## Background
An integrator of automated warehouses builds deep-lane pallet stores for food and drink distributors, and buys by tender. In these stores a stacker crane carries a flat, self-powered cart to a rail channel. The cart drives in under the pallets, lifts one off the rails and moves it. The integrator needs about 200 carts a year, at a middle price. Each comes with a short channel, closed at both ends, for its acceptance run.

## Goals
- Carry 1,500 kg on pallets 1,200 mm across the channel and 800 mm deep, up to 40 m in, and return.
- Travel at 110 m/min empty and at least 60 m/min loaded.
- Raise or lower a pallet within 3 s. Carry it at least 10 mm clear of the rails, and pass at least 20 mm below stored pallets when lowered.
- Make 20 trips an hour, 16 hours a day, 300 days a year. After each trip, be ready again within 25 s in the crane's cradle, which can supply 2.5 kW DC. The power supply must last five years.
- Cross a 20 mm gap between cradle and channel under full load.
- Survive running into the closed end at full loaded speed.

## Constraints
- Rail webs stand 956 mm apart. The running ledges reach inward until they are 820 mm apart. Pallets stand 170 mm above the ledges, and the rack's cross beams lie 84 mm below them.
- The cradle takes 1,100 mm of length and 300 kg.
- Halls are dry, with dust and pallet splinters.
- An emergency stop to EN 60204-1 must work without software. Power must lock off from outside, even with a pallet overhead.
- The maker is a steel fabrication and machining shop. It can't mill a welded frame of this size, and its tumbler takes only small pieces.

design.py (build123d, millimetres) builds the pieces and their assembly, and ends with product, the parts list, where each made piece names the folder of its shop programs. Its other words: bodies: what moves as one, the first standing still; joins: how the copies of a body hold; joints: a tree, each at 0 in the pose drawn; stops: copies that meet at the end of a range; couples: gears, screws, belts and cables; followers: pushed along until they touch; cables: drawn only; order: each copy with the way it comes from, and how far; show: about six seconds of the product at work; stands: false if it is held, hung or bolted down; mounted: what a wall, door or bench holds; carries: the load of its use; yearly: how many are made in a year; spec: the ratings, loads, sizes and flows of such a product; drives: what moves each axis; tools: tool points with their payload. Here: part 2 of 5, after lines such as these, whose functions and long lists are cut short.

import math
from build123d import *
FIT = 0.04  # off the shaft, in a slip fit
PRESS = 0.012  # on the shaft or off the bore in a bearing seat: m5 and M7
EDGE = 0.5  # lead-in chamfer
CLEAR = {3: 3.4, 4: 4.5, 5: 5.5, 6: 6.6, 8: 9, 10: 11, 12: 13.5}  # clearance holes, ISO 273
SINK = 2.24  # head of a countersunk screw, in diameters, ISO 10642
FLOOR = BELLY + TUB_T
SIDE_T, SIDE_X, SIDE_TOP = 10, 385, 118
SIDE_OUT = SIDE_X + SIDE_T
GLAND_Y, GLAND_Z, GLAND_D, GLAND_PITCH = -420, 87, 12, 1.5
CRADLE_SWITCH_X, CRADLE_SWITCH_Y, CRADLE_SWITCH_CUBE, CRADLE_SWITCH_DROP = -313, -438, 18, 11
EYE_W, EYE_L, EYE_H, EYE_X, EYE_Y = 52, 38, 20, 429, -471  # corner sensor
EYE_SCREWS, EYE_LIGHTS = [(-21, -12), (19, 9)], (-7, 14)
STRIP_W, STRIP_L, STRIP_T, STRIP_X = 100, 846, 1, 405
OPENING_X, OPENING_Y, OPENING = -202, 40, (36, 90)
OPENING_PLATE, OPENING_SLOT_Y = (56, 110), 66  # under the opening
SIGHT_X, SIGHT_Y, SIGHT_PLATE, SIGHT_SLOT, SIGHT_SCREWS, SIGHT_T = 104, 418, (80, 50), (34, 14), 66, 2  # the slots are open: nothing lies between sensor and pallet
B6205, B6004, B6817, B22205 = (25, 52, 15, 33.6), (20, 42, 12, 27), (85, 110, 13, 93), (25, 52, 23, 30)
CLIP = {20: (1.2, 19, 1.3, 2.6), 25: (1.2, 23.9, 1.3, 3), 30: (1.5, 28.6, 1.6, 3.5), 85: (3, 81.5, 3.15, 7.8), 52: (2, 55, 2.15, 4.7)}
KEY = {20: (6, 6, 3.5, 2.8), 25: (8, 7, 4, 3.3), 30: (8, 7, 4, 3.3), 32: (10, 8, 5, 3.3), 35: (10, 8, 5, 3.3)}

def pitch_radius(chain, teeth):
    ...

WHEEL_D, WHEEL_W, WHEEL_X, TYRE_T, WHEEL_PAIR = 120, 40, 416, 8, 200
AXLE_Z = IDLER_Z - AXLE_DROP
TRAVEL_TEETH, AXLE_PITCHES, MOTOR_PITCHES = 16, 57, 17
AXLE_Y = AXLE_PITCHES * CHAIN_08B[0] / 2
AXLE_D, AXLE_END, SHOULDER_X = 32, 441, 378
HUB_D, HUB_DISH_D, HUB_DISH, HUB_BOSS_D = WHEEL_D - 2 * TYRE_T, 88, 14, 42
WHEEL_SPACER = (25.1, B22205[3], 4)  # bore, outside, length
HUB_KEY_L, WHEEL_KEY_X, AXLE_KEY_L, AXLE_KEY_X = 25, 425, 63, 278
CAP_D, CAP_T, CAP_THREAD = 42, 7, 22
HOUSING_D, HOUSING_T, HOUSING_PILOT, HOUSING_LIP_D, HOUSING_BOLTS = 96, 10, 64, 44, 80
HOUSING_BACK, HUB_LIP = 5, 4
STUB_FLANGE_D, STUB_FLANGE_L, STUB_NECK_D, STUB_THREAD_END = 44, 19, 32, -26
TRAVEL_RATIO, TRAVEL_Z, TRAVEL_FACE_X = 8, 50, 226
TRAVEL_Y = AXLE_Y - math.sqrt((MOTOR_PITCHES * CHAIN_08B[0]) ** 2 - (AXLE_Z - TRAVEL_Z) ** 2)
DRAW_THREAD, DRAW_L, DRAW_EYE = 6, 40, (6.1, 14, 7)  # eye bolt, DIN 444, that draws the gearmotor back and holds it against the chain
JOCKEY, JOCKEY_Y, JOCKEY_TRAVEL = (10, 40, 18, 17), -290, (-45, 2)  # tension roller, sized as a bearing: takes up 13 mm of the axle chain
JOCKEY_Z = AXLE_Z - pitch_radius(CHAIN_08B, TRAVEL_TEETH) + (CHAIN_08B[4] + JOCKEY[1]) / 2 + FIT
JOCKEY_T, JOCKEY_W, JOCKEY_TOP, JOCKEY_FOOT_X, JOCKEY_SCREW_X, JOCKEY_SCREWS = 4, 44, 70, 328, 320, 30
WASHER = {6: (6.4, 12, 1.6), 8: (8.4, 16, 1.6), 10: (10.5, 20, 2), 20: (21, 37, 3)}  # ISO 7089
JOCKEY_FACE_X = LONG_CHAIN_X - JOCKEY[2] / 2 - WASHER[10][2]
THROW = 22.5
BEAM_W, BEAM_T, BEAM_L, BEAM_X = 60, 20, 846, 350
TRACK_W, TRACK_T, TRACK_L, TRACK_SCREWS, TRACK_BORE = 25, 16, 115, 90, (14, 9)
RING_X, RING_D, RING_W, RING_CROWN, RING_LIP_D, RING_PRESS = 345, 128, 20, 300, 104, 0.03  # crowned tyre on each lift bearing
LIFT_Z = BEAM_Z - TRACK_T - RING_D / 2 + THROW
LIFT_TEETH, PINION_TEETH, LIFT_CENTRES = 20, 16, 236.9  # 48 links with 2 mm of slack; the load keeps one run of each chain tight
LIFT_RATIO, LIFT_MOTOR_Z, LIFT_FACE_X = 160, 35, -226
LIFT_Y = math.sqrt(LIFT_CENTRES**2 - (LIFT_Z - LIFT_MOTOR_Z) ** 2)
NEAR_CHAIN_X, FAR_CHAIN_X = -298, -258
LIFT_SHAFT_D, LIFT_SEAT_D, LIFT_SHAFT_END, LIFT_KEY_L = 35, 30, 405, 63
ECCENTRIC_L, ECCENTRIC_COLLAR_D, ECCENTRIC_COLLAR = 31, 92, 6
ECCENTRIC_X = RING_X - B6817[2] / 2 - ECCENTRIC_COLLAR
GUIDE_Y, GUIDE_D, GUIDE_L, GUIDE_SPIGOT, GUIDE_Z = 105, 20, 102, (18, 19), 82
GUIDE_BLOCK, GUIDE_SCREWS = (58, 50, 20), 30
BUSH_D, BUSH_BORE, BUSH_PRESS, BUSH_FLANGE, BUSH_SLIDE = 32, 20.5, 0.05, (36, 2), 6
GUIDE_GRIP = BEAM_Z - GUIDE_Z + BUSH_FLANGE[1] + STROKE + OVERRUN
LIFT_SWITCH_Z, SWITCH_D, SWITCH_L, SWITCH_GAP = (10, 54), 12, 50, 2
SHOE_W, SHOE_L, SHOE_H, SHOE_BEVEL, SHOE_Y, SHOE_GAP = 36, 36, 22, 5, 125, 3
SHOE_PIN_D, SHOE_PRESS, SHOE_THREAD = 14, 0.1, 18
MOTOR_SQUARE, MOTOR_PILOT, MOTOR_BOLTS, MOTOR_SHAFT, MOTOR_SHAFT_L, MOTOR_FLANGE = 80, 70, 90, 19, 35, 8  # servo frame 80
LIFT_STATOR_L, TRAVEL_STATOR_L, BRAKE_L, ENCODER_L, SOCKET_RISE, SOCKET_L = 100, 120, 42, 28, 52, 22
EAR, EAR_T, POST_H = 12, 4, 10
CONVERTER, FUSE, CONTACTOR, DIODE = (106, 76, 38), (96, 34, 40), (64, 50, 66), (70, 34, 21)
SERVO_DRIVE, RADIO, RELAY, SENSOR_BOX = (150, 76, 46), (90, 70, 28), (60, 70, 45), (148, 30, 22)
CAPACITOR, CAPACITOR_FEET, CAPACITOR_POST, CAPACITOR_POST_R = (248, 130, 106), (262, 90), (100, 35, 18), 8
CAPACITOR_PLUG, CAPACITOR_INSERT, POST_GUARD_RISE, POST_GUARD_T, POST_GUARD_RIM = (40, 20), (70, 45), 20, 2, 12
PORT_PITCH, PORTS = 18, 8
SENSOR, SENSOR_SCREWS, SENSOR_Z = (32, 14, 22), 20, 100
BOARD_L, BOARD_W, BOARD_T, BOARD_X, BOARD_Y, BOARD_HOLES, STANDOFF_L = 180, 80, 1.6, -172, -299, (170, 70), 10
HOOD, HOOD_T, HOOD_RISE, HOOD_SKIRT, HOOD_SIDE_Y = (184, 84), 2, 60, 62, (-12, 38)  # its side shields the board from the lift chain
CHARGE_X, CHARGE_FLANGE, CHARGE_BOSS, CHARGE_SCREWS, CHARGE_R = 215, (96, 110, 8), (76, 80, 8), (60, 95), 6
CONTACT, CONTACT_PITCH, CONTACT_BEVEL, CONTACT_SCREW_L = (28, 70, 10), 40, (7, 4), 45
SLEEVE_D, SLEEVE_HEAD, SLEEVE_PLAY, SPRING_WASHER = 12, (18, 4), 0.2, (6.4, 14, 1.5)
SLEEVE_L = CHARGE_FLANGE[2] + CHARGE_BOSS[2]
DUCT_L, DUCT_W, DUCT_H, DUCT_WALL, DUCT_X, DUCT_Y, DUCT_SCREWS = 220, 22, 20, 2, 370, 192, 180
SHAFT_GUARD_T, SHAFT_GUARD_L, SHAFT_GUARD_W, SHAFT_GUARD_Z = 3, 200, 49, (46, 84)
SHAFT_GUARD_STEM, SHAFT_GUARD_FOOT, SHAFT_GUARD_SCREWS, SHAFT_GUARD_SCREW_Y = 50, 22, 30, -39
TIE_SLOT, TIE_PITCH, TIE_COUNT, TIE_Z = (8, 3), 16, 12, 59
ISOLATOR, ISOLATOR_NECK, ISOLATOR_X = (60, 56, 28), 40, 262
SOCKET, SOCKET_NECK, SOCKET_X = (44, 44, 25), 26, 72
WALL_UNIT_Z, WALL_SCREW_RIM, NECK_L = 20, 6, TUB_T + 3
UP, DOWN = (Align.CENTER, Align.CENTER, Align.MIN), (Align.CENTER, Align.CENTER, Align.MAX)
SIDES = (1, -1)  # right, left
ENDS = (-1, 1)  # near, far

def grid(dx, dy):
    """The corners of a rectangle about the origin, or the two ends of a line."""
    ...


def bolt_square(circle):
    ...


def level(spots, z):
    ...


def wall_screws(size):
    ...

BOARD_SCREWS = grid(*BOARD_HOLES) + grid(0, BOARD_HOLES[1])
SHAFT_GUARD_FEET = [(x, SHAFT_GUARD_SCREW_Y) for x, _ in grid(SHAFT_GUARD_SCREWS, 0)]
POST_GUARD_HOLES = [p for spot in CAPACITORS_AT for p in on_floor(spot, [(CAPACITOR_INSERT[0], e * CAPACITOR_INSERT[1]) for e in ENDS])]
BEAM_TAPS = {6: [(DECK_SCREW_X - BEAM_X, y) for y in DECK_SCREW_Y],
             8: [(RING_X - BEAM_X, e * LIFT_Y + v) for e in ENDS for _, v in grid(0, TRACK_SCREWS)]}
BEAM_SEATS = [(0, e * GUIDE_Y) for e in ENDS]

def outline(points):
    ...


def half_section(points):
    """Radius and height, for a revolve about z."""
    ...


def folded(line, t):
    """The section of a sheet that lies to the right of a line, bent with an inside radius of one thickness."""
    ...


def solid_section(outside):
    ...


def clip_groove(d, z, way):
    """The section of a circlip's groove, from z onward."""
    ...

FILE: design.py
def make_grip_strip():
    with BuildPart() as strip:
        with BuildSketch():
            RectangleRounded(STRIP_W, STRIP_L, 1)
        extrude(amount=STRIP_T)
    return strip.part


def make_opening_plate():
    """Keeps fingers and splinters from the lift chains, and leaves a slot for the middle pallet sensor."""
    with BuildPart() as plate:
        with BuildSketch():
            RectangleRounded(*OPENING_PLATE, 3)
            with Locations((0, OPENING_SLOT_Y - OPENING_Y)):
                SlotOverall(*SIGHT_SLOT, mode=Mode.SUBTRACT)
        extrude(amount=SIGHT_T)
    return plate.part


def make_sight_plate():
    with BuildPart() as plate:
        with BuildSketch():
            RectangleRounded(*SIGHT_PLATE, 3)
            SlotOverall(*SIGHT_SLOT, mode=Mode.SUBTRACT)
            with Locations(*grid(SIGHT_SCREWS, 0)):
                Circle(CLEAR[4] / 2, mode=Mode.SUBTRACT)
        extrude(amount=SIGHT_T)
    return plate.part


# ---------------------------------------------------------------- lift

def make_lift_beam():
    """Tapped and reamed right through, so that it serves the left side when turned over."""
    with BuildPart() as beam:
        Box(BEAM_W, BEAM_L, BEAM_T)
        for d, spots in BEAM_TAPS.items():
            with Locations(*spots):
                Hole(d / 2)
        with Locations(*BEAM_SEATS):
            Hole(GUIDE_SPIGOT[0] / 2)
    return beam.part


def make_track():
    """Its running face is on top."""
    with BuildPart() as track:
        Box(TRACK_L, TRACK_W, TRACK_T, align=DOWN)
        with Locations(*grid(TRACK_SCREWS, 0)):
            CounterBoreHole(CLEAR[8] / 2, TRACK_BORE[0] / 2, TRACK_BORE[1])
    return track.part


GUIDE_BACK, GUIDE_TAP = SIDE_X - BEAM_X, 15


def make_guide_block():
    with BuildPart() as block:
        with Locations((GUIDE_BACK - GUIDE_BLOCK[0] / 2, 0)):
            Box(*GUIDE_BLOCK, align=UP)
        with Locations(Rot(180, 0, 0)):
            CounterSinkHole(BUSH_D / 2, BUSH_D / 2 + EDGE, None, 90)
        with Locations(Plane.YZ.offset(GUIDE_BACK)):
            with Locations(*[(y, GUIDE_BLOCK[2] / 2) for y, _ in grid(GUIDE_SCREWS, 0)]):
                Hole(8 / 2, GUIDE_TAP + 4)
    return block.part


BUSH_R = (BUSH_D + BUSH_PRESS) / 2
BUSH_OUTSIDE = [(BUSH_FLANGE[0] / 2 - EDGE, -BUSH_FLANGE[1]), (BUSH_FLANGE[0] / 2, EDGE - BUSH_FLANGE[1]), (BUSH_FLANGE[0] / 2, 0),
                (BUSH_R, 0), (BUSH_R, GUIDE_BLOCK[2] - EDGE), (BUSH_R - EDGE, GUIDE_BLOCK[2])]
BUSH_INSIDE = [(BUSH_BORE / 2, -BUSH_FLANGE[1]), (BUSH_BORE / 2, GUIDE_BLOCK[2])]


def make_guide_bush():
    with BuildPart() as bush:
        revolve(half_section(BUSH_OUTSIDE + BUSH_INSIDE[::-1]), Axis.Z)
    return bush.part


def make_slotted_bush():
    with BuildPart() as bush:
        revolve(solid_section(BUSH_OUTSIDE), Axis.Z)
        with BuildSketch():
            SlotCenterToCenter(BUSH_SLIDE, BUSH_BORE)
        extrude(amount=GUIDE_BLOCK[2], both=True, mode=Mode.SUBTRACT)
    return bush.part


SPIGOT_R = (GUIDE_SPIGOT[0] + BUSH_PRESS) / 2
GUIDE_OUTSIDE = [(SPIGOT_R - EDGE, -GUIDE_SPIGOT[1]), (SPIGOT_R, 1 - GUIDE_SPIGOT[1]), (SPIGOT_R, 0), (GUIDE_D / 2, 0), (GUIDE_D / 2, GUIDE_L - 1), (GUIDE_D / 2 - 1, GUIDE_L)]


def make_guide_pin():
    """Its shoulder stands on z = 0; the spigot is pressed into the beam, and takes the bending."""
    with BuildPart() as pin:
        revolve(solid_section(GUIDE_OUTSIDE), Axis.Z)
        revolve(clip_groove(GUIDE_D, GUIDE_GRIP, 1), Axis.Z, mode=Mode.SUBTRACT)
        with Locations((0, 0, GUIDE_L)):
            Hole(10 / 2, CAP_THREAD + 5)
    return pin.part


def keyway(d, length, z):
    """The floor of a shaft's keyway, which faces +x."""
    with BuildSketch(Plane.YZ.offset(d / 2 - KEY[d][2])) as floor:
        with Locations((0, z)):
            SlotOverall(length, KEY[d][0], rotation=90)
    return floor.sketch


JOURNAL_R, SLIP_R, BORE_R = (B6205[0] + PRESS) / 2, (B6205[0] - FIT) / 2, B6205[0] / 2
BEARING_OUT = SHOULDER_X + B22205[2]
ECCENTRIC_KEY_X = ECCENTRIC_X + ECCENTRIC_L / 2
LIFT_KEY_X = (NEAR_CHAIN_X + FAR_CHAIN_X) / 2
LIFT_SHAFT_OUTSIDE = [(LIFT_SHAFT_D / 2, ECCENTRIC_X - EDGE), (LIFT_SHAFT_D / 2 - EDGE, ECCENTRIC_X), ((LIFT_SEAT_D - FIT) / 2, ECCENTRIC_X),
                      ((LIFT_SEAT_D - FIT) / 2, SHOULDER_X - EDGE), ((LIFT_SEAT_D - FIT) / 2 - EDGE, SHOULDER_X), (JOURNAL_R, SHOULDER_X),
                      (JOURNAL_R, LIFT_SHAFT_END - 1), (JOURNAL_R - 1, LIFT_SHAFT_END)]
LIFT_SHAFT_KEYS = [(LIFT_SEAT_D, HUB_KEY_L, s * ECCENTRIC_KEY_X) for s in SIDES] + [(LIFT_SHAFT_D, LIFT_KEY_L, LIFT_KEY_X)]


def both_ends(end):
    return [(r, -z) for r, z in end[::-1]] + end


def make_lift_shaft():
    with BuildPart() as shaft:
        revolve(solid_section(both_ends(LIFT_SHAFT_OUTSIDE)), Axis.Z)
        for s in SIDES:
            revolve(clip_groove(LIFT_SEAT_D, s * (ECCENTRIC_X + ECCENTRIC_L), s), Axis.Z, mode=Mode.SUBTRACT)
            revolve(clip_groove(B22205[0], s * BEARING_OUT, s), Axis.Z, mode=Mode.SUBTRACT)
        for d, length, z in LIFT_SHAFT_KEYS:
            extrude(keyway(d, length, z), amount=d, mode=Mode.SUBTRACT)
    return shaft.part


ECCENTRIC_R = (B6817[0] + PRESS) / 2
ECCENTRIC_OUTSIDE = [(ECCENTRIC_COLLAR_D / 2 - EDGE, 0), (ECCENTRIC_COLLAR_D / 2, EDGE), (ECCENTRIC_COLLAR_D / 2, ECCENTRIC_COLLAR),
                     (ECCENTRIC_R, ECCENTRIC_COLLAR), (ECCENTRIC_R, ECCENTRIC_L - 1), (ECCENTRIC_R - 1, ECCENTRIC_L)]


def make_eccentric():
    with BuildPart() as eccentric:
        revolve(solid_section(ECCENTRIC_OUTSIDE), Axis.Z)
        revolve(clip_groove(85, ECCENTRIC_COLLAR + B6817[2], 1), Axis.Z, mode=Mode.SUBTRACT)
        with Locations((-THROW, 0, 0)):
            Cylinder(LIFT_SEAT_D / 2, ECCENTRIC_L, align=UP, mode=Mode.SUBTRACT)
            Cone(LIFT_SEAT_D / 2 + EDGE, LIFT_SEAT_D / 2, EDGE, align=UP, mode=Mode.SUBTRACT)
            Box(LIFT_SEAT_D / 2 + KEY[30][3], KEY[30][0], ECCENTRIC_L, align=(Align.MIN, Align.CENTER, Align.MIN), mode=Mode.SUBTRACT)
    return eccentric.part


RING_BORE, RING_EDGE = B6817[1] - RING_PRESS, RING_W / 2 - EDGE
RING_EDGE_R = RING_D / 2 - RING_CROWN + math.sqrt(RING_CROWN**2 - RING_EDGE**2)
RING_OUTSIDE = [(RING_EDGE_R - EDGE, -RING_W / 2), (RING_EDGE_R, -RING_EDGE), (RING_EDGE_R, RING_EDGE), (RING_EDGE_R - EDGE, RING_W / 2)]
RING_INSIDE = [(RING_BORE / 2 + EDGE, -RING_W / 2), (RING_BORE / 2, -RING_EDGE), (RING_BORE / 2, B6817[2] / 2), (RING_LIP_D / 2, B6817[2] / 2), (RING_LIP_D / 2, RING_W / 2)]


def make_lift_tyre():
    """Makes a track roller of the bearing: 9 thick, it bends at 85 MPa, and its crown bears at 800 MPa on a tilted track."""
    with BuildPart() as tyre:
        with BuildSketch(Plane.XZ):
            with BuildLine():
                ThreePointArc(RING_OUTSIDE[1], (RING_D / 2, 0), RING_OUTSIDE[2])
                Polyline(*RING_OUTSIDE[2:], *RING_INSIDE[::-1], *RING_OUTSIDE[:2])
            make_face()
        revolve(axis=Axis.Z)
    return tyre.part


SHOE_HALF = [(SHOE_L / 2, -SHOE_H / 2), (SHOE_L / 2, SHOE_H / 2 - SHOE_BEVEL), (SHOE_L / 2 - SHOE_BEVEL, SHOE_H / 2)]


def make_chain_shoe():
    """Its sliding face is on top."""
    with BuildPart() as shoe:
        extrude(Plane.YZ * outline(SHOE_HALF + [(-y, z) for y, z in SHOE_HALF[::-1]]), amount=SHOE_W / 2, both=True)
        with Locations(Plane.YZ):
            Hole(SHOE_PIN_D / 2)
    return shoe.part


SHOE_PIN_R, SHOE_PIN_L = (SHOE_PIN_D + SHOE_PRESS) / 2, SHOE_W + SHOE_GAP
SHOE_PIN_OUTSIDE = [(SHOE_PIN_R - 1, -SHOE_PIN_L), (SHOE_PIN_R, 1 - SHOE_PIN_L), (SHOE_PIN_R, -EDGE), (SHOE_PIN_R - EDGE, 0)]


def make_shoe_pin():
    """The screw clamps this to the post, and leaves the plastic unloaded."""
    with BuildPart() as pin:
        revolve(solid_section(SHOE_PIN_OUTSIDE), Axis.Z)
        Hole(8 / 2, SHOE_THREAD + 4)
    return pin.part


# ---------------------------------------------------------------- running gear

# The shafts slope up to 26 minutes of arc in their bearings, which align themselves to that and to the weldment. That on the chain's side locates; the other floats 4 either way.
HOUSING_CLIP, HOUSING_SEAT = SHOULDER_X - SIDE_OUT, BEARING_OUT - SIDE_OUT
HOUSING_IN = HOUSING_CLIP - HOUSING_BACK
HOUSING_OUTSIDE = [((HOUSING_PILOT - FIT) / 2 - 1, HOUSING_IN), ((HOUSING_PILOT - FIT) / 2, HOUSING_IN + 1), ((HOUSING_PILOT - FIT) / 2, 0),
                   (HOUSING_D / 2 - EDGE, 0), (HOUSING_D / 2, EDGE), (HOUSING_D / 2, HOUSING_T - EDGE), (HOUSING_D / 2 - EDGE, HOUSING_T)]
HOUSING_MOUTH = [(B22205[1] / 2 + EDGE, HOUSING_IN), (B22205[1] / 2, HOUSING_IN + EDGE)]
HOUSING_INSIDE = [*HOUSING_MOUTH, (B22205[1] / 2, HOUSING_SEAT), (HOUSING_LIP_D / 2, HOUSING_SEAT), (HOUSING_LIP_D / 2, HOUSING_T)]
FREE_INSIDE = [*HOUSING_MOUTH, (B22205[1] / 2, HOUSING_T)]


def make_bearing_housing():
    with BuildPart() as housing:
        revolve(half_section(HOUSING_OUTSIDE + HOUSING_INSIDE[::-1]), Axis.Z)
        revolve(clip_groove(B22205[1], HOUSING_CLIP, -1), Axis.Z, mode=Mode.SUBTRACT)
        with Locations(*bolt_square(HOUSING_BOLTS)):
            Hole(CLEAR[8] / 2)
    return housing.part


def make_free_housing():
    with BuildPart() as housing:
        revolve(half_section(HOUSING_OUTSIDE + FREE_INSIDE[::-1]), Axis.Z)
        with Locations(*bolt_square(HOUSING_BOLTS)):
            Hole(CLEAR[8] / 2)
    return housing.part


AXLE_OUTSIDE = [(AXLE_D / 2, SHOULDER_X - (AXLE_D - B22205[3]) / 2), (B22205[3] / 2, SHOULDER_X), (JOURNAL_R, SHOULDER_X), (JOURNAL_R, BEARING_OUT - EDGE),
                (SLIP_R, BEARING_OUT), (SLIP_R, AXLE_END - 1), (SLIP_R - 1, AXLE_END)]
AXLE_KEYS = [(B6205[0], HUB_KEY_L, s * WHEEL_KEY_X) for s in SIDES] + [(AXLE_D, AXLE_KEY_L, AXLE_KEY_X)]


def make_axle():
    with BuildPart() as axle:
        revolve(solid_section(both_ends(AXLE_OUTSIDE)), Axis.Z)
        with Locations((0, 0, AXLE_END), (0, 0, -AXLE_END)):
            Cylinder(10 / 2, 2 * (CAP_THREAD + 5), mode=Mode.SUBTRACT)
        for d, length, z in AXLE_KEYS:
            extrude(keyway(d, length, z), amount=d, mode=Mode.SUBTRACT)
    return axle.part


HUB_RIM = [(HUB_D / 2 - EDGE, 0), (HUB_D / 2, EDGE), (HUB_D / 2, WHEEL_W - EDGE), (HUB_D / 2 - EDGE, WHEEL_W)]
HUB_IN, HUB_FACE = BEARING_OUT + WHEEL_SPACER[2] - WHEEL_X, WHEEL_W - HUB_DISH
DRIVE_HUB_OUTSIDE = [(HUB_BOSS_D / 2 - EDGE, HUB_IN), (HUB_BOSS_D / 2, HUB_IN + EDGE), (HUB_BOSS_D / 2, 0), *HUB_RIM]
DRIVE_HUB_INSIDE = [(BORE_R + EDGE, HUB_IN), (BORE_R, HUB_IN + EDGE), (BORE_R, HUB_FACE), (HUB_DISH_D / 2 - 4, HUB_FACE), (HUB_DISH_D / 2, HUB_FACE + 4), (HUB_DISH_D / 2, WHEEL_W)]
IDLER_SEAT, IDLER_BORE = WHEEL_W - HUB_LIP - 2 * B6205[2], B6205[1] - PRESS
IDLER_HUB_INSIDE = [(IDLER_BORE / 2 + EDGE, 0), (IDLER_BORE / 2, EDGE), (IDLER_BORE / 2, WHEEL_W - HUB_LIP), (HOUSING_LIP_D / 2, WHEEL_W - HUB_LIP), (HOUSING_LIP_D / 2, WHEEL_W)]


def make_drive_hub():
    with BuildPart() as hub:
        revolve(half_section(DRIVE_HUB_OUTSIDE + DRIVE_HUB_INSIDE[::-1]), Axis.Z)
        Box(BORE_R + KEY[25][3], KEY[25][0], 2 * WHEEL_W, align=(Align.MIN, Align.CENTER, Align.CENTER), mode=Mode.SUBTRACT)
    return hub.part


WHEEL_SPACER_OUTSIDE, WHEEL_SPACER_INSIDE = ([(d / 2, 0), (d / 2, WHEEL_SPACER[2])] for d in WHEEL_SPACER[1::-1])


def make_wheel_spacer():
    """Passes the wheel screw's force from the hub to the bearing's inner ring, clear of the seal."""
    with BuildPart() as spacer:
        revolve(half_section(WHEEL_SPACER_OUTSIDE + WHEEL_SPACER_INSIDE[::-1]), Axis.Z)
    return spacer.part


def make_idler_hub():
    with BuildPart() as hub:
        revolve(half_section(HUB_RIM + IDLER_HUB_INSIDE[::-1]), Axis.Z)
        revolve(clip_groove(52, IDLER_SEAT, -1), Axis.Z, mode=Mode.SUBTRACT)
    return hub.part


TYRE_OUTSIDE = [(WHEEL_D / 2 - 2, 0), (WHEEL_D / 2, 2), (WHEEL_D / 2, WHEEL_W - 2), (WHEEL_D / 2 - 2, WHEEL_W)]
TYRE_INSIDE = [(HUB_D / 2, 0), (HUB_D / 2, WHEEL_W)]


def make_tyre():
    with BuildPart() as tyre:
        revolve(half_section(TYRE_OUTSIDE + TYRE_INSIDE[::-1]), Axis.Z)
    return tyre.part


CAP_OUTSIDE = [(CAP_D / 2, 0), (CAP_D / 2, CAP_T - 2), (CAP_D / 2 - 2, CAP_T)]
CAP_INSIDE = [(CLEAR[10] / 2, 0), (CLEAR[10] / 2, CAP_T - (SINK * 10 - CLEAR[10]) / 2), (SINK * 10 / 2, CAP_T)]


def make_wheel_cap():
    with BuildPart() as cap:
        revolve(half_section(CAP_OUTSIDE + CAP_INSIDE[::-1]), Axis.Z)
    return cap.part


def make_tension_bracket():
    """The roller slides down its slot onto the lower run of the axle chain."""
    back = JOCKEY_FACE_X - JOCKEY_T
    with BuildPart() as bracket:
        extrude(Plane.XZ * folded([(JOCKEY_FOOT_X, FLOOR), (back, FLOOR), (back, JOCKEY_TOP)], JOCKEY_T), amount=JOCKEY_W / 2, both=True)
        fillet(bracket.edges().filter_by(Axis.X).group_by(Axis.Z)[-1], 8)
        with BuildSketch(Plane.YZ.offset(back)):
            with Locations((0, JOCKEY_Z + sum(JOCKEY_TRAVEL) / 2)):
                SlotCenterToCenter(JOCKEY_TRAVEL[1] - JOCKEY_TRAVEL[0], CLEAR[JOCKEY[0]], rotation=90)
        extrude(amount=JOCKEY_T, mode=Mode.SUBTRACT)
        with Locations(*[(JOCKEY_SCREW_X, y, FLOOR + JOCKEY_T) for _, y in grid(0, JOCKEY_SCREWS)]):
            Hole(CLEAR[4] / 2, JOCKEY_T)
    return bracket.part


STUB_SEAT, STUB_END, STUB_PILOT_END = WHEEL_X + IDLER_SEAT - SIDE_OUT, WHEEL_X + WHEEL_W - SIDE_OUT, EDGE - SIDE_T
STUB_PILOT_R = (B6205[0] + FIT) / 2  # pressed into the side plate
STUB_RELIEF = (17.6, 3)  # of the M20 x 1.5 thread
STUB_OUTSIDE = [(20 / 2 - 1.5, STUB_THREAD_END), (20 / 2, STUB_THREAD_END + 1.5), (20 / 2, STUB_PILOT_END), (STUB_PILOT_R - EDGE, STUB_PILOT_END),
                (STUB_PILOT_R, STUB_PILOT_END + EDGE), (STUB_PILOT_R, 0), (STUB_FLANGE_D / 2, 0), (STUB_FLANGE_D / 2, STUB_FLANGE_L - 6),
                (STUB_NECK_D / 2, STUB_FLANGE_L), (STUB_NECK_D / 2, STUB_SEAT), (BORE_R, STUB_SEAT), (BORE_R, STUB_END - 1), (BORE_R - 1, STUB_END)]


def make_stub_axle():
    with BuildPart() as stub:
        revolve(solid_section(STUB_OUTSIDE), Axis.Z)
        revolve(clip_groove(25, STUB_SEAT + 2 * B6205[2], 1), Axis.Z, mode=Mode.SUBTRACT)
        with BuildSketch(Plane.XY.offset(STUB_PILOT_END)):
            Circle(STUB_PILOT_R)
            Circle(STUB_RELIEF[0] / 2, mode=Mode.SUBTRACT)
        extrude(amount=-STUB_RELIEF[1], mode=Mode.SUBTRACT)
    return stub.part


# ---------------------------------------------------------------- charging shoes and controller

def make_charge_insulator():
    with BuildPart() as block:
        Box(*CHARGE_FLANGE, align=UP)
        with BuildSketch():
            RectangleRounded(*CHARGE_BOSS[:2], CHARGE_R)
        extrude(amount=-CHARGE_BOSS[2])
        with Locations(*grid(*CHARGE_SCREWS)):
            Hole(CLEAR[4] / 2)
        with Locations(*grid(CONTACT_PITCH, CONTACT_PITCH)):
            Hole((SLEEVE_D + SLEEVE_PLAY) / 2)
    return block.part


SLEEVE_OUTSIDE = [(SLEEVE_D / 2 - EDGE, -SLEEVE_L), (SLEEVE_D / 2, EDGE - SLEEVE_L), (SLEEVE_D / 2, 0), (SLEEVE_HEAD[0] / 2, 0),
                  (SLEEVE_HEAD[0] / 2, SLEEVE_HEAD[1] - EDGE), (SLEEVE_HEAD[0] / 2 - EDGE, SLEEVE_HEAD[1])]


def make_charge_sleeve():
    """Carries the current and the screw's whole force from shoe to lug, through the insulator."""
    with BuildPart() as sleeve:
        revolve(solid_section(SLEEVE_OUTSIDE), Axis.Z)
        Hole(CLEAR[6] / 2)
    return sleeve.part


CONTACT_HALF = [(CONTACT[1] / 2, -CONTACT[2]), (CONTACT[1] / 2, -CONTACT_BEVEL[1]), (CONTACT[1] / 2 - CONTACT_BEVEL[0], 0)]
CONTACT_SECTION = CONTACT_HALF + [(-y, z) for y, z in CONTACT_HALF[::-1]]


def make_charge_shoe():
    """Its contact face is on top."""
    with BuildPart() as shoe:
        extrude(Plane.YZ * outline(CONTACT_SECTION), amount=CONTACT[0] / 2, both=True)
        with Locations(*grid(0, CONTACT_PITCH)):
            CounterSinkHole(CLEAR[6] / 2, SINK * 6 / 2, None, 90)
    return shoe.part


def make_controller_board():
    with BuildPart() as board:
        with BuildSketch():
            Rectangle(BOARD_L, BOARD_W)
            with Locations(*BOARD_SCREWS):
                Circle(3.2 / 2, mode=Mode.SUBTRACT)
        extrude(amount=BOARD_T)
    return board.part


def make_board_hood():
    t, (length, width) = HOOD_T, HOOD
    with BuildPart() as hood:
        Box(length, width, t, align=UP)
        side = [(-length / 2 - 2 * t, -HOOD_SKIRT), (-length / 2 - 2 * t, t), (t - length / 2, t)]
        extrude(Plane.XZ.offset(-HOOD_SIDE_Y[0]) * folded(side, t), amount=HOOD_SIDE_Y[1] - HOOD_SIDE_Y[0], dir=(0, 1, 0))
        back = [(width / 2 - t, t), (width / 2 + 2 * t, t), (width / 2 + 2 * t, -HOOD_SKIRT)]
        extrude(Plane.YZ * folded(back, t), amount=length / 2 - 2 * t, both=True)
        with Locations(*grid(*BOARD_HOLES)):
            Hole(CLEAR[3] / 2)
    return hood.part


def make_shaft_guard():
    """Its shaft runs along x. One side goes on down to the floor, as a stem with a foot."""
    side, (low, top), t = SHAFT_GUARD_W / 2, SHAFT_GUARD_Z, SHAFT_GUARD_T
    hood = [(-side, top), (side, top), (side, low)]
    with BuildPart() as guard:
        extrude(Plane.YZ * folded([(-side, low), *hood], t), amount=SHAFT_GUARD_L / 2, both=True)
        extrude(Plane.YZ * folded([(-side - SHAFT_GUARD_FOOT, FLOOR + t), (-side, FLOOR + t), (-side, low)], t), amount=SHAFT_GUARD_STEM / 2, both=True)
        with BuildSketch(Plane.XY.offset(top), Plane.XZ.offset(side).shift_origin((0, -side, TIE_Z))):
            with GridLocations(TIE_PITCH, 1, TIE_COUNT, 1):
                SlotOverall(*TIE_SLOT, rotation=90)
        extrude(amount=-t, mode=Mode.SUBTRACT)
        with Locations(*level(SHAFT_GUARD_FEET, FLOOR + t)):
            Hole(CLEAR[4] / 2, t)
    return guard.part


def make_post_guard():
    """Covers the bank's four posts, which lie ahead of its fuse."""
    xs, ys = zip(*POST_GUARD_HOLES)
    with BuildPart() as guard:
        with BuildSketch():
            with Locations((sum(xs) / 4, sum(ys) / 4)):
                RectangleRounded(max(xs) - min(xs) + 2 * POST_GUARD_RIM, max(ys) - min(ys) + 2 * POST_GUARD_RIM, 6)
            with Locations(*POST_GUARD_HOLES):
                Circle(CLEAR[4] / 2, mode=Mode.SUBTRACT)
        extrude(amount=POST_GUARD_T)
    return guard.part


# ---------------------------------------------------------------- standard parts

PITCH = {3: 0.5, 4: 0.7, 5: 0.8, 6: 1, 8: 1.25, 10: 1.5, 12: 1.75}
CAP_HEAD = {3: (5.5, 2.5), 4: (7, 3), 5: (8.5, 4), 6: (10, 5), 8: (13, 6)}  # head, key: ISO 4762


def hexagon(across, z=0):
    with BuildSketch(Plane.XY.offset(z)) as sketch:
        RegularPolygon(across / 2, 6, major_radius=False)
    return sketch.sketch


def socket_screw(d, length, head, key, depth):
    """head: its outline, from the shank up."""
    tip = min(0.12 * d, 0.6)
    with BuildPart() as screw:
        revolve(solid_section([(d / 2 - tip, -length), (d / 2, tip - length), *head]), Axis.Z)
        extrude(hexagon(key, head[-1][1]), amount=-depth, mode=Mode.SUBTRACT)
    return screw.part


def make_cap_screw(d, length):
    head, key = CAP_HEAD[d]
    return socket_screw(d, length, [(d / 2, 0), (head / 2, 0), (head / 2, 0.9 * d), (0.45 * head, d)], key, 0.55 * d)


def make_button_screw(d, length):
    r, h = (0.95 if d < 6 else 0.875) * d, 0.55 * d
    return socket_screw(d, length, [(d / 2, 0), (r, 0), (r, 0.15 * h), (0.9 * r, 0.4 * h), (0.7 * r, 0.75 * h), (0.42 * r, h)], 0.62 * d, 0.6 * h)


def make_sunk_screw(d, length):
    return socket_screw(d, length, [(d / 2, -(SINK - 1) * d / 2), (SINK * d / 2, 0)], 0.62 * d, 0.44 * d)


def make_set_screw(d, length):
    return socket_screw(d, length, [(d / 2, 0)], d / 2, d / 2)


def make_eye_bolt():
    """Its eye lies on z = 0, and its shank points along -y."""
    bore, outside, thick = DRAW_EYE
    with BuildPart() as bolt:
        Cylinder(outside / 2, thick, align=UP)
        with Locations(Location((0, 0, thick / 2), (90, 0, 0))):
            Cylinder(DRAW_THREAD / 2, DRAW_L, align=UP)
        Hole(bore / 2)
    return bolt.part


LUG_T, LUG_REACH, LUG_BARREL = 1.5, 14, (9, 15)


def make_cable_lug():
    """Its barrel stands up at +y."""
    with BuildPart() as lug:
        Cylinder(SPRING_WASHER[1] / 2, LUG_T, align=UP)
        Box(LUG_BARREL[0] - 1, LUG_REACH, LUG_T, align=(Align.CENTER, Align.MIN, Align.MIN))
        with Locations((0, LUG_REACH)):
            Cylinder(LUG_BARREL[0] / 2, LUG_BARREL[1], align=UP)
        Hole(WASHER[6][0] / 2)
    return lug.part

def make_nut(d, across, high):
    corner = across / math.sqrt(3)
    bevel = min((corner - across / 2) * 0.8, high / 4)
    with BuildPart() as nut:
        revolve(half_section([(d / 2, 0), (across / 2 - 0.05, 0), (corner + 0.05, bevel), (corner + 0.05, high - bevel), (across / 2 - 0.05, high), (d / 2, high)]), Axis.Z)
        extrude(hexagon(across), amount=high, mode=Mode.INTERSECT)
    return nut.part


LOCK_NUT = {4: (7, 3.2, 5), 6: (10, 5.2, 7), 8: (13, 6.8, 9.2), 10: (16, 8.4, 11.4), 12: (18, 10.8, 14.4)}  # key, hexagon, height in all


def make_lock_nut(d):
    across, high, whole = LOCK_NUT[d]
    with BuildPart() as nut:
        add(make_nut(d, across, high))
        revolve(half_section([(d / 2, high), (0.47 * across, high), (0.4 * across, whole), (d / 2, whole)]), Axis.Z)
    return nut.part


def make_hexagon_bolt(d, length, across, high):
    with BuildPart() as bolt:
        add(make_nut(d, across, high))
        revolve(solid_section([(d / 2 - 0.6, -length), (d / 2, 0.6 - length), (d / 2, high)]), Axis.Z)
    return bolt.part


def make_ring(bore, outside, high):
    """A washer or shim."""
    with BuildPart() as ring:
        Cylinder(outside / 2, high, align=UP)
        Hole(bore / 2)
    return ring.part


STANDOFF_THREAD = 6


def make_standoff(d, length, stud=STANDOFF_THREAD):
    with BuildPart() as standoff:
        extrude(hexagon(CAP_HEAD[d][0]), amount=length)
        Cylinder(d / 2, stud, align=DOWN)
        with Locations((0, 0, length)):
            Hole(d / 2, STANDOFF_THREAD)
    return standoff.part


def make_inner_ring(bearing):
    bore, _, width, rim = bearing
    return make_ring(bore, rim, width)


def make_outer_ring(bearing):
    """With its balls and two seals, which lie a little below the faces."""
    _, outside, width, rim = bearing
    r0, r1, r2, c = rim / 2 + 0.05, (rim + 2 * outside) / 6 - 1.5, outside / 2, 0.3
    half = [(r0, c), (r1, c), (r1, 0), (r2 - c, 0), (r2, c)]
    with BuildPart() as ring:
        revolve(half_section(half + [(r, width - z) for r, z in half[::-1]]), Axis.Z)
    return ring.part


def make_circlip(d):
    t, groove, _, wide = CLIP[d]
    way = 1 if groove < d else -1  # it stands out of a shaft's groove, and into a bore
    lug, gap = min(1.3 * wide, wide + 0.8), 0.14 * d
    rims = [(0, groove / 2), (0.2 * wide * way, groove / 2 + 0.8 * wide * way)][::-way]
    with BuildPart() as clip:
        with BuildSketch():
            for (y, r), mode in zip(rims, (Mode.ADD, Mode.SUBTRACT)):
                with Locations((0, y)):
                    Circle(r, mode=mode)
            middle = groove / 2 + way * (lug / 2 + 0.1)
            with PolarLocations(middle, 2, -90 - math.degrees((gap + lug) / 2 / middle), 2 * math.degrees((gap + lug) / 2 / middle), endpoint=True):
                Circle(lug / 2)
                Circle(lug / 5, mode=Mode.SUBTRACT)  # for the pliers
            Rectangle(gap + 0.2, d, align=(Align.CENTER, Align.MAX), mode=Mode.SUBTRACT)
        extrude(amount=t)
    return clip.part


def make_key(d, length):
    """As it lies in a shaft along z, at +x."""
    with BuildPart() as key:
        extrude(keyway(d, length, 0), amount=KEY[d][1])
    return key.part


SPROCKET_08B, PINION_08B, SPROCKET_10B, PINION_10B = (50, 28), (50, 40), (75, 40), (62, 40)  # hub, length in all
SET_SCREW_L = 10


def hub_screw_z(chain, hub):
    return hub[1] - chain[5] / 2 - chain[6][-1] - 6


def make_sprocket(chain, teeth, bore, hub):
    """The teeth are centred on z = 0 and the hub points up; a gap and the keyway point along +x."""
    pitch, roller, _, _, plate, wide, rows = chain
    r, seat, back = pitch_radius(chain, teeth), 0.51 * roller, -wide / 2 + rows[0]
    tip, lean = r + 0.25 * roller, math.radians(20 + 180 / teeth)
    flank = (r - seat * math.sin(lean), seat * math.cos(lean))
    out = (flank[0] + roller * math.cos(lean), flank[1] + roller * math.sin(lean))
    with BuildSketch() as gap:
        with BuildLine():
            ThreePointArc(flank, (r - seat, 0), (flank[0], -flank[1]))
            Polyline(flank, out, (out[0], -out[1]), (flank[0], -flank[1]))
        make_face()
    with BuildPart() as sprocket:
        for z in rows:
            with BuildSketch(Plane.XY.offset(z - wide / 2)):
                Circle(tip)
                with PolarLocations(0, teeth):
                    add(gap.sketch, mode=Mode.SUBTRACT)
            extrude(amount=wide)
        with Locations((0, 0, back)):
            Cylinder(hub[0] / 2, hub[1], align=UP)
        Hole((bore + FIT) / 2)
        Box(bore / 2 + KEY[bore][3], KEY[bore][0], 3 * hub[1], align=(Align.MIN, Align.CENTER, Align.CENTER), mode=Mode.SUBTRACT)
        with Locations(Location((0, 0, hub_screw_z(chain, hub)), (0, -90, 0))):
            Cylinder(6 / 2, hub[0], align=UP, mode=Mode.SUBTRACT)
    return sprocket.part


def chain_pins(chain, wheels):
    """The middles of the rollers, anticlockwise round two wheels (centre, teeth) that each have a gap at the bottom."""
    pitch, arcs, pins = chain[0], [], []
    (c0, n0), (c1, n1) = wheels
    span = Vector(c1) - Vector(c0)
    heading = math.degrees(math.atan2(span.Y, span.X))
    spread = math.degrees(math.acos((pitch_radius(chain, n0) - pitch_radius(chain, n1)) / span.length))
    for centre, teeth, start, end in ((c0, n0, heading + spread, heading + 360 - spread), (c1, n1, heading - spread, heading + spread)):
        step = 360 / teeth
        first, last = math.ceil((start + 90) / step), math.floor((end + 90) / step)
        angles = [start, *[k * step - 90 for k in range(first, last + 1)], end]
        points = [Vector(centre) + Vector(pitch_radius(chain, teeth), 0).rotate(Axis.Z, a) for a in angles]
        arcs.append((points, (angles[1] - start) / step * pitch, (end - angles[-2]) / step * pitch))
    for (points, _, after), (ahead, before, _) in (arcs, arcs[::-1]):
        run = ahead[0] - points[-1]
        count = round((after + run.length + before) / pitch)
        pins += points[1:-1] + [points[-1] + run.normalized() * (k * (after + run.length + before) / count - after) for k in range(1, count)]
    return pins


def make_chain(chain, wheels):
    pitch, roller, inner, t, high, _, rows = chain
    pins = chain_pins(chain, wheels)
    links = [Location((p + q) / 2, math.degrees(math.atan2(q.Y - p.Y, q.X - p.X))) for p, q in zip(pins, pins[1:] + pins[:1])]
    edge = rows[-1] + inner / 2
    with BuildPart() as loop:
        with BuildSketch(Plane.XY.offset(-edge)):
            with Locations(*pins):
                Circle(roller / 2)
        extrude(amount=2 * edge)
        for z, thick, some in ((edge, t, links[::2]), (edge + t, t, links[1::2]), (-edge - t, t, links[::2]), (-edge - 2 * t, t, links[1::2])):
            with BuildSketch(Plane.XY.offset(z)):
                with Locations(*some):
                    SlotCenterToCenter(pitch, high if some[0] is links[0] else 0.9 * high)
            extrude(amount=thick)
        if len(rows) > 1:
            with BuildSketch():
                with Locations(*links[::2]):
                    SlotCenterToCenter(pitch, high)
            extrude(amount=rows[-1] - inner / 2, both=True)
    return loop.part


LONG_WHEELS = [((-AXLE_Y, AXLE_Z), TRAVEL_TEETH), ((AXLE_Y, AXLE_Z), TRAVEL_TEETH)]
SHORT_WHEELS = [((TRAVEL_Y, TRAVEL_Z), TRAVEL_TEETH), ((AXLE_Y, AXLE_Z), TRAVEL_TEETH)]
LIFT_WHEELS = [((0, LIFT_MOTOR_Z), PINION_TEETH), ((LIFT_Y, LIFT_Z), LIFT_TEETH)]


def beside_run(chain, wheels, y, side, gap):
    """The height at y, and the slope, of a line so far outside a chain's upper run (side 1) or its lower one."""
    ((y0, z0), n0), ((y1, z1), n1) = wheels
    r0, r1 = pitch_radius(chain, n0), pitch_radius(chain, n1)
    rise = math.atan2(z1 - z0, y1 - y0) + side * math.asin((r1 - r0) / math.hypot(y1 - y0, z1 - z0))
    return z0 + (y - y0) * math.tan(rise) + side * (r0 + chain[4] / 2 + gap) / math.cos(rise), math.degrees(rise)


# ---------------------------------------------------------------- servo motors and gearboxes

RUN = 0.05  # room round what turns inside a bought unit
ADAPTER_L, COUPLING_D, COUPLING_L = 26, 34, 48


def grown(outside):
    """The room that a turned part takes."""
    middle = [(r + RUN, z + RUN * ((r > s) - (r < s)) + RUN * ((q > r) - (q < r))) for (q, u), (r, z), (s, v) in zip(outside[:1] + outside, outside, outside[1:] + outside[-1:])]
    return solid_section([(middle[0][0], middle[0][1] - RUN), *middle[1:-1], (middle[-1][0], middle[-1][1] + RUN)])


def output_outside(gearbox):
    *_, body, length, shaft, out, _ = gearbox
    back = COUPLING_L - length
    return [(body / 2 - 12, back), (body / 2 - 12, -22), (shaft / 2 + 5, -22), (shaft / 2 + 5, -4), (shaft / 2, -4), (shaft / 2, out)]


def input_outside(gearbox):
    back = 4 - gearbox[6]
    return [(COUPLING_D / 2, back), (COUPLING_D / 2, back + 28), (COUPLING_D / 2 + 6, back + 28), (COUPLING_D / 2 + 6, back + 38), (COUPLING_D / 2, back + 38), (COUPLING_D / 2, back + COUPLING_L)]


def output_key_z(gearbox):
    return gearbox[8] - 2 - gearbox[9] / 2


def make_gearbox_case(gearbox, bolts, tapped=False):
    """Its flange, square or round and tapped, bears at z = 0, and the motor sits below."""
    flange, thick, pilot, _, bolt, body, length, *_ = gearbox
    with BuildPart() as case:
        with BuildSketch():
            if tapped:
                Circle(flange / 2)
            else:
                RectangleRounded(flange, flange, 5)
            with Locations(*bolts):
                Circle((bolt if tapped else CLEAR[bolt]) / 2, mode=Mode.SUBTRACT)
        extrude(amount=-thick)
        revolve(solid_section([(body / 2 - 4, ADAPTER_L - length), (body / 2, ADAPTER_L - length + 4), (body / 2, -thick - 8), (body / 2 - 2, -thick - 8), (body / 2 - 2, -1),
                               ((pilot - FIT) / 2, -1), ((pilot - FIT) / 2, 6), (pilot / 2 - 1, 7)]), Axis.Z)
        with BuildSketch(Plane.XY.offset(-length)) as adapter:
            Rectangle(MOTOR_SQUARE, MOTOR_SQUARE)
            chamfer(adapter.vertices(), 5)
        extrude(amount=ADAPTER_L)
        with Locations((0, 0, -length)):
            Cylinder(MOTOR_PILOT / 2, 4, align=UP, mode=Mode.SUBTRACT)
            with Locations(*bolt_square(MOTOR_BOLTS)):
                Cylinder(5 / 2, 16, align=UP, mode=Mode.SUBTRACT)
        revolve(grown(output_outside(gearbox)), Axis.Z, mode=Mode.SUBTRACT)
        revolve(grown(input_outside(gearbox)), Axis.Z, mode=Mode.SUBTRACT)
    return case.part


def make_gearbox_output(gearbox):
    shaft, key = gearbox[7], gearbox[9]
    with BuildPart() as output:
        revolve(solid_section(output_outside(gearbox)), Axis.Z)
        chamfer(output.edges().group_by(Axis.Z)[-1], 1)
        revolve(grown(input_outside(gearbox)), Axis.Z, mode=Mode.SUBTRACT)
        extrude(keyway(shaft, key, output_key_z(gearbox)), amount=shaft, mode=Mode.SUBTRACT)
    return output.part


def make_gearbox_input(gearbox):
    with BuildPart() as hub:
        revolve(solid_section(input_outside(gearbox)), Axis.Z)
        with Locations((0, 0, -gearbox[6])):
            Cylinder(MOTOR_SHAFT / 2, MOTOR_SHAFT_L, align=UP, mode=Mode.SUBTRACT)
            Box(MOTOR_SHAFT / 2 + KEY[20][3], KEY[20][0], MOTOR_SHAFT_L, align=(Align.MIN, Align.CENTER, Align.MIN), mode=Mode.SUBTRACT)
    return hub.part


def rotor_outside(stator):
    """Encoder disc, brake disc, magnets and shaft, from the back."""
    brake, r = -stator - BRAKE_L / 2, MOTOR_SHAFT / 2
    disc = -stator - BRAKE_L - ENCODER_L / 2
    return [(16, disc - 1), (16, disc + 1), (4, disc + 1), (4, brake - 4), (26, brake - 4), (26, brake + 4), (r, brake + 4), (r, 16 - stator), (21, 16 - stator), (21, -22), (r, -22), (r, MOTOR_SHAFT_L)]


def motor_section(z):
    """The corners are cut away for the screws."""
    with BuildSketch(Plane.XY.offset(z)) as sketch:
        Rectangle(MOTOR_SQUARE, MOTOR_SQUARE)
        with Locations(*grid(MOTOR_SQUARE, MOTOR_SQUARE)):
            RectangleRounded(28, 28, 6, mode=Mode.SUBTRACT)
    return sketch.sketch


def angled_socket(z, d):
    """A round M23 or M17 socket on the motor's -x face, with its plug pointing along +y."""
    with BuildPart() as socket:
        with Locations((-MOTOR_SQUARE / 2, 0, z)):
            Box(SOCKET_RISE - MOTOR_SQUARE / 2 + d / 2 + 1, d + 2, d + 2, align=(Align.MAX, Align.CENTER, Align.CENTER))
        with Locations(Location((-SOCKET_RISE, 0, z), (-90, 0, 0))):
            Cylinder(d / 2, SOCKET_L, align=UP)
    return socket.part


def make_motor_stator(stator):
    with BuildPart() as case:
        with BuildSketch() as flange:
            Rectangle(MOTOR_SQUARE, MOTOR_SQUARE)
            chamfer(flange.vertices(), 5)
            with Locations(*bolt_square(MOTOR_BOLTS)):
                Circle(CLEAR[5] / 2, mode=Mode.SUBTRACT)
        extrude(amount=-MOTOR_FLANGE)
        Cylinder((MOTOR_PILOT - FIT) / 2, 3, align=UP)
        extrude(motor_section(-stator), amount=stator - MOTOR_FLANGE)
        revolve(grown(rotor_outside(stator)), Axis.Z, mode=Mode.SUBTRACT)
    return case.part


def make_motor_brake(stator, way):
    with BuildPart() as brake:
        extrude(motor_section(-stator), amount=-BRAKE_L)
        socket = angled_socket(-stator - BRAKE_L / 2, 20)
        add(socket if way > 0 else socket.mirror(Plane.XZ))
        revolve(grown(rotor_outside(stator)), Axis.Z, mode=Mode.SUBTRACT)
    return brake.part


def make_motor_encoder(stator, way):
    with BuildPart() as cap:
        extrude(motor_section(-stator - BRAKE_L), amount=-ENCODER_L)
        chamfer(cap.faces().sort_by(Axis.Z)[0].edges(), 2)
        socket = angled_socket(-stator - BRAKE_L - ENCODER_L / 2, 16)
        add(socket if way > 0 else socket.mirror(Plane.XZ))
        revolve(grown(rotor_outside(stator)), Axis.Z, mode=Mode.SUBTRACT)
    return cap.part


def make_motor_rotor(stator):
    with BuildPart() as rotor:
        revolve(solid_section(rotor_outside(stator)), Axis.Z)
        chamfer(rotor.edges().group_by(Axis.Z)[-1], 1)
        extrude(keyway(20, 25, MOTOR_SHAFT_L - 15), amount=KEY[20][1] - EDGE)  # its key comes with it
    return rotor.part


# ---------------------------------------------------------------- electrical units

def eared_case(size):
    """A box on a base plate with a screw hole at each end."""
    length, width, high = size
    with BuildPart() as case:
        with BuildSketch():
            RectangleRounded(length + 2 * EAR, width - 4, 3)
            with Locations(*grid(length + EAR, 0)):
                Circle(CLEAR[4] / 2, mode=Mode.SUBTRACT)
        extrude(amount=EAR_T)
        with BuildSketch():
            RectangleRounded(length, width, 3)
        extrude(amount=high)
        chamfer(case.faces().sort_by(Axis.Z)[-1].edges(), 1.5)
    return case.part


def make_stud_unit(size, spacing):
    """Fuse holder or diode module: two M6 terminal posts on top, and between them a cover or a plug."""
    with BuildPart() as unit:
        add(eared_case(size))
        with Locations((0, 0, size[2])):
            Box(spacing - 18, size[1] - 12, 6, align=UP)
            with Locations(*grid(spacing, 0)):
                Cylinder(POST_R, POST_H, align=UP)
    return unit.part


FUSE_POSTS, DIODE_POSTS, CONTACTOR_POSTS, ISOLATOR_POSTS, POST_R = 76, 40, 40, 36, 6
KNOB_D, KNOB_BAR, PADLOCK_D, WALL_THREAD = 20, (36, 8, 18), 7, 8


def wall_case(size, neck):
    """A box that bears on the inside of the wall at z = 0, with a neck through it and four threads."""
    with BuildPart() as case:
        with BuildSketch():
            RectangleRounded(*size[:2], 3)
        extrude(amount=-size[2])
        Cylinder(neck / 2, NECK_L, align=UP)
        with Locations(*wall_screws(size)):
            Hole(4 / 2, WALL_THREAD)
    return case.part


def make_isolator():
    with BuildPart() as unit:
        add(wall_case(ISOLATOR, ISOLATOR_NECK))
        with Locations(*level(grid(ISOLATOR_POSTS, 0), -ISOLATOR[2])):
            Cylinder(POST_R, POST_H, align=DOWN)
        revolve(Pos(0, 0, NECK_L) * grown(device_core(KNOB_D, DEVICE_RISE)), Axis.Z, mode=Mode.SUBTRACT)
    return unit.part


def make_isolator_knob():
    with BuildPart() as knob:
        revolve(solid_section(device_core(KNOB_D, DEVICE_RISE)), Axis.Z)
        with Locations((0, 0, EDGE)):
            Box(*KNOB_BAR, align=UP)
        with Locations(Location((KNOB_BAR[0] / 2 - PADLOCK_D, 0, KNOB_BAR[2] - PADLOCK_D), (90, 0, 0))):
            Hole(PADLOCK_D / 2)
    return knob.part


PRECHARGE_PLUGS = {"in": (-20, 0), "coil": (0, 0), "out": (20, 0)}
MONITOR_PLUGS = {"module 1": (7, -8), "module 2": (25, -8), "bus": (-10, 14)}
SOCKET_PLUGS = {"brake": (-12, 0, -SOCKET[2]), "minus": (4, 0, -SOCKET[2]), "plus": (SOCKET[0] / 2, 0, -6)}
SIDE_PLUG_Z = 16


def make_plug_unit(size, plugs):
    """Precharge module or bank monitor: plugs on top, and one in the middle of its -y face."""
    _, width, high = size
    with BuildPart() as unit:
        add(eared_case(size))
        with Locations(*level(plugs.values(), high)):
            Box(10, 10, PLUG_L, align=UP)
        with Locations((0, -width / 2, SIDE_PLUG_Z)):
            Box(16, 2 * PLUG_L, 10)
    return unit.part


def make_service_socket():
    with BuildPart() as socket:
        add(wall_case(SOCKET, SOCKET_NECK))
        with Locations((0, 0, NECK_L)):
            Hole(SOCKET_NECK / 2 - 3, 18)  # its mouth
        with Locations(*SOCKET_PLUGS.values()):
            Box(PLUG_L, PLUG_L, PLUG_L)
    return socket.part


COIL_PLUG_Z = 34


def make_contactor():
    length, width, high = CONTACTOR
    with BuildPart() as unit:
        add(eared_case((length, width, 8)))
        Cylinder(width / 2 - 2, high - 22, align=UP)  # coil
        with Locations((0, 0, high)):
            Box(length, width - 10, 22, align=DOWN)
            with Locations(*grid(CONTACTOR_POSTS, 0)):
                Cylinder(POST_R, POST_H, align=UP)
        with Locations((0, -width / 2, COIL_PLUG_Z)):
            Box(16, PLUG_L, 10)  # plug of the coil and the mirror contact
    return unit.part


CONVERTER_PLUGS = {"plus": (35, -CONVERTER[1] / 2, 25), "minus": (20, -CONVERTER[1] / 2, 25), "out": (-CONVERTER[0] / 2, -30, 23), "key": (0, -CONVERTER[1] / 2, 32)}


def make_converter():
    with BuildPart() as unit:
        add(eared_case(CONVERTER))
        with Locations((0, -4, CONVERTER[2])):
            with GridLocations(8, 1, 11, 1):
                Box(4, 26, 16, mode=Mode.SUBTRACT)  # cooling ribs
        with Locations(*CONVERTER_PLUGS.values()):
            Box(PLUG_L, PLUG_L, PLUG_L)
    return unit.part


DRIVE_SIDE = {"minus in": (55, 16), "plus in": (43, 16), "plus out": (25, 16), "minus out": (13, 16), "release": (-22, 33), "bus out": (-40, 33), "bus in": (-55, 33)}  # x, z
DRIVE_TOP, PLUG_L = {"motor": (-40, -16), "encoder": (-25, 6)}, 8
DRIVE_STOP = (28, 26)  # y and z of the stop line's plugs: it comes in at one end, and goes on from the other


def make_servo_drive():
    length, width, high = SERVO_DRIVE
    with BuildPart() as unit:
        add(eared_case(SERVO_DRIVE))
        with Locations((32, 0, high)):
            with GridLocations(8, 1, 9, 1):
                Box(4, width, 24, mode=Mode.SUBTRACT)  # cooling ribs
        with Locations(*[(x, width / 2, z) for x, z in DRIVE_SIDE.values()]):
            Box(11, 2 * PLUG_L, 12)
        with Locations(*[(x, y, high) for x, y in DRIVE_TOP.values()]):
            Box(26, 14, PLUG_L, align=UP)
        with Locations(*[(s * length / 2, *DRIVE_STOP) for s in SIDES]):
            Box(2 * PLUG_L, 14, 10)
    return unit.part


RADIO_AERIAL, RADIO_DATA = (-20, 19), (-25, 16)


def make_radio():
    length, width, _ = RADIO
    with BuildPart() as unit:
        add(eared_case(RADIO))
        with Locations(Location((length / 2, *RADIO_AERIAL), (0, 90, 0))):
            Cylinder(4, PLUG_L, align=UP)  # SMA
        with Locations((RADIO_DATA[0], width / 2, RADIO_DATA[1])):
            Box(16, 2 * PLUG_L, 12)
    return unit.part


RELAY_STOP, RELAY_ENDS = (-18, -5), {"contactor": (1, 20), "drives": (1, -20), "controller": (-1, 20)}  # side, y


def make_safety_relay():
    length, _, high = RELAY
    with BuildPart() as unit:
        add(eared_case(RELAY))
        with Locations((*RELAY_STOP, high)):
            Box(10, 16, PLUG_L, align=UP)
        with Locations(*[(s * length / 2, y, SIDE_PLUG_Z) for s, y in RELAY_ENDS.values()]):
            Box(2 * PLUG_L, 16, 10)
    return unit.part


def make_sensor_box():
    _, width, high = SENSOR_BOX
    with BuildPart() as unit:
        add(eared_case(SENSOR_BOX))
        with Locations((0, 0, high)):
            with GridLocations(PORT_PITCH, 1, PORTS, 1):
                Cylinder(5, PLUG_L, align=UP)  # M8 plugs
        with Locations(Location((0, width / 2, high / 2), (-90, 0, 0))):
            Cylinder(7, PLUG_L, align=UP)
    return unit.part


def make_capacitor_module():
    length, width, high = CAPACITOR
    with BuildPart() as module:
        with BuildSketch():
            RectangleRounded(CAPACITOR_FEET[0] + 14, width - 14, 4)
            with Locations(*grid(*CAPACITOR_FEET)):
                Circle(CLEAR[4] / 2, mode=Mode.SUBTRACT)
        extrude(amount=EAR_T)
        with Locations((0, 0, 0), (0, 0, high - 14)):
            Box(length, width, 14, align=UP)  # base and lid, with the bus bars and the balancing
        with GridLocations(49, 64, 5, 2):
            Cylinder(23, high, align=UP)  # cells
        with Locations((*CAPACITOR_PLUG, high)):
            Box(14, 10, PLUG_L, align=UP)  # thermistor and voltage taps
        with Locations(*[(CAPACITOR_INSERT[0], e * CAPACITOR_INSERT[1], high) for e in ENDS]):
            Hole(4 / 2, STANDOFF_THREAD + 2)
        with Locations(*[(CAPACITOR_POST[0], e * CAPACITOR_POST[1], high) for e in ENDS]):
            Cylinder(CAPACITOR_POST_R, CAPACITOR_POST[2], align=UP)
    return module.part


def make_cable_duct():
    with BuildPart() as duct:
        Box(DUCT_L, DUCT_W, DUCT_H, align=UP)
        with Locations((0, 0, DUCT_WALL)):
            Box(DUCT_L, DUCT_W - 2 * DUCT_WALL, DUCT_H - 2 * DUCT_WALL, align=UP, mode=Mode.SUBTRACT)
            Box(DUCT_L, DUCT_W - 10, DUCT_H, align=UP, mode=Mode.SUBTRACT)
        with Locations((0, 0, 6)):
            with GridLocations(25, 1, 8, 1):
                Box(6, DUCT_W, DUCT_H, align=UP, mode=Mode.SUBTRACT)
        with Locations(*grid(DUCT_SCREWS, 0)):
            Hole(CLEAR[4] / 2)
    return duct.part


def make_gland():
    with BuildPart() as gland:
        revolve(solid_section([(GLAND_D / 2, -8), (GLAND_D / 2, 5.5), (8.35, 5.5), (8.35, 16), (7.95, 17.1), (6, 22)]), Axis.Z)
        extrude(hexagon(15), amount=3.5)
        Hole(5 / 2)
    return gland.part


def make_optical_sensor():
    """Its back lies on z = 0, and it looks up."""
    with BuildPart() as sensor:
        Box(*SENSOR, align=UP)
        chamfer(sensor.edges().filter_by(Axis.Z), 1.5)
        with Locations(*[(x, 0, SENSOR[2]) for x, _ in grid(13, 0)]):
            Hole(4.5, 1)  # sender and receiver
        with Locations(*grid(SENSOR_SCREWS, 0)):
            Hole(3 / 2, 7)
        Cylinder(3.5, PLUG_L, align=DOWN)
    return sensor.part


EYE_PLUG_X = -21


def make_corner_sensor():
    """It hangs under z = 0, with its lights toward -y."""
    with BuildPart() as sensor:
        Box(EYE_W, EYE_L, EYE_H, align=DOWN)
        fillet(sensor.edges().filter_by(Axis.Z), 3)
        with Locations(*EYE_SCREWS):
            Hole(CLEAR[4] / 2)
        with Locations(Location((EYE_PLUG_X, EYE_L / 2 - 3, -EYE_H / 2), (-90, 0, 0))):
            Cylinder(3, PLUG_L, align=UP)
    return sensor.part


def make_sensor_light():
    with BuildPart() as light:
        Cylinder(4.5, 1.5, align=UP)
        fillet(light.edges().group_by(Axis.Z)[-1], 1)
    return light.part


def make_lift_switch():
    """Its sensing face is at z = 0."""
    with BuildPart() as switch:
        Cylinder(SWITCH_D / 2, SWITCH_L - 6, align=DOWN)
        Cylinder(4, SWITCH_L, align=DOWN)
    return switch.part


CRADLE_STEM = 18


def make_cradle_switch():
    """Its neck bears on the belly at z = 0."""
    with BuildPart() as switch:
        with Locations((0, 0, -CRADLE_SWITCH_DROP)):
            Box(CRADLE_SWITCH_CUBE, CRADLE_SWITCH_CUBE, CRADLE_SWITCH_CUBE, align=DOWN)
        chamfer(switch.edges(), 1)
        Cylinder(7.5, CRADLE_SWITCH_DROP, align=DOWN)
        Cylinder(SWITCH_D / 2, CRADLE_STEM, align=UP)
    return switch.part


PILOT_LAMP_D = 12  # barrel's thread
PILOT_LAMP_HEAD = 14  # bezel diameter
PILOT_LAMP_HEADH = 2  # bezel height
PILOT_LAMP_LENS = 8  # lens diameter
PILOT_LAMP_DOME = 1.5  # lens stands above the bezel by
PILOT_LAMP_BARREL = 24  # barrel length behind the bezel
PILOT_LAMP_AF = 15  # nut across flats
PILOT_LAMP_NUT = 2.5  # nut thickness
PILOT_LAMP_PANEL = 2  # panel thickness that the nut is drawn for


def make_pilot_lamp_bezel():
    with BuildPart() as bezel:
        Cylinder(PILOT_LAMP_HEAD / 2, PILOT_LAMP_HEADH, align=(Align.CENTER, Align.CENTER, Align.MIN))
        chamfer(bezel.edges().group_by(Axis.Z)[-1], 0.35 * PILOT_LAMP_HEADH)
        Cylinder(PILOT_LAMP_D / 2, PILOT_LAMP_BARREL, align=(Align.CENTER, Align.CENTER, Align.MAX))
        chamfer(bezel.edges().group_by(Axis.Z)[0], 0.4)
        with Locations((0, 0, PILOT_LAMP_HEADH)):
            Cylinder(PILOT_LAMP_LENS / 2, PILOT_LAMP_HEADH + 2, align=(Align.CENTER, Align.CENTER, Align.MAX), mode=Mode.SUBTRACT)
    return bezel.part


def make_pilot_lamp_lens():
    with BuildPart() as lens:
        with Locations((0, 0, -2)):
            Cylinder(PILOT_LAMP_LENS / 2 - 0.03, PILOT_LAMP_HEADH + PILOT_LAMP_DOME + 2, align=(Align.CENTER, Align.CENTER, Align.MIN))
        fillet(lens.edges().group_by(Axis.Z)[-1], 0.95 * PILOT_LAMP_DOME)
    return lens.part


def make_pilot_lamp_nut():
    with BuildPart() as nut:
        with BuildSketch(Plane.XY.offset(-PILOT_LAMP_PANEL - PILOT_LAMP_NUT)):
            RegularPolygon(PILOT_LAMP_AF / 2, 6, major_radius=False)
            Circle(PILOT_LAMP_D / 2 + 0.03, mode=Mode.SUBTRACT)
        extrude(amount=PILOT_LAMP_NUT)
    return nut.part


DEVICE_BACK, DEVICE_THREAD = 32, 18


def device_core(face, rise, travel=0):
    """What turns or is pressed in a panel switch, with the collar that keeps it in."""
    return [(face / 2 + 1, -10 - travel), (face / 2 + 1, -8), (face / 2, -8), (face / 2, rise)]


KEY_BEZEL, KEY_FACE, BUTTON_BEZEL, BUTTON_FACE, BUTTON_TRAVEL, DEVICE_RISE = 24, 14, 18, 11, 2.5, 5
BUTTON_HEAD = (30, 10, 16)  # mushroom: diameter, height of its underside over the plate, thickness


def make_device_body(barrel, bezel, face, travel=0):
    with BuildPart() as body:
        revolve(solid_section([(barrel / 2 - 1, -DEVICE_BACK), (barrel / 2 - 1, -DEVICE_THREAD), (barrel / 2, -DEVICE_THREAD), (barrel / 2, 0), (bezel / 2, 0), (bezel / 2, 1.5), (bezel / 2 - 1.5, 3)]), Axis.Z)
        revolve(grown(device_core(face, DEVICE_RISE, travel)), Axis.Z, mode=Mode.SUBTRACT)
    return body.part
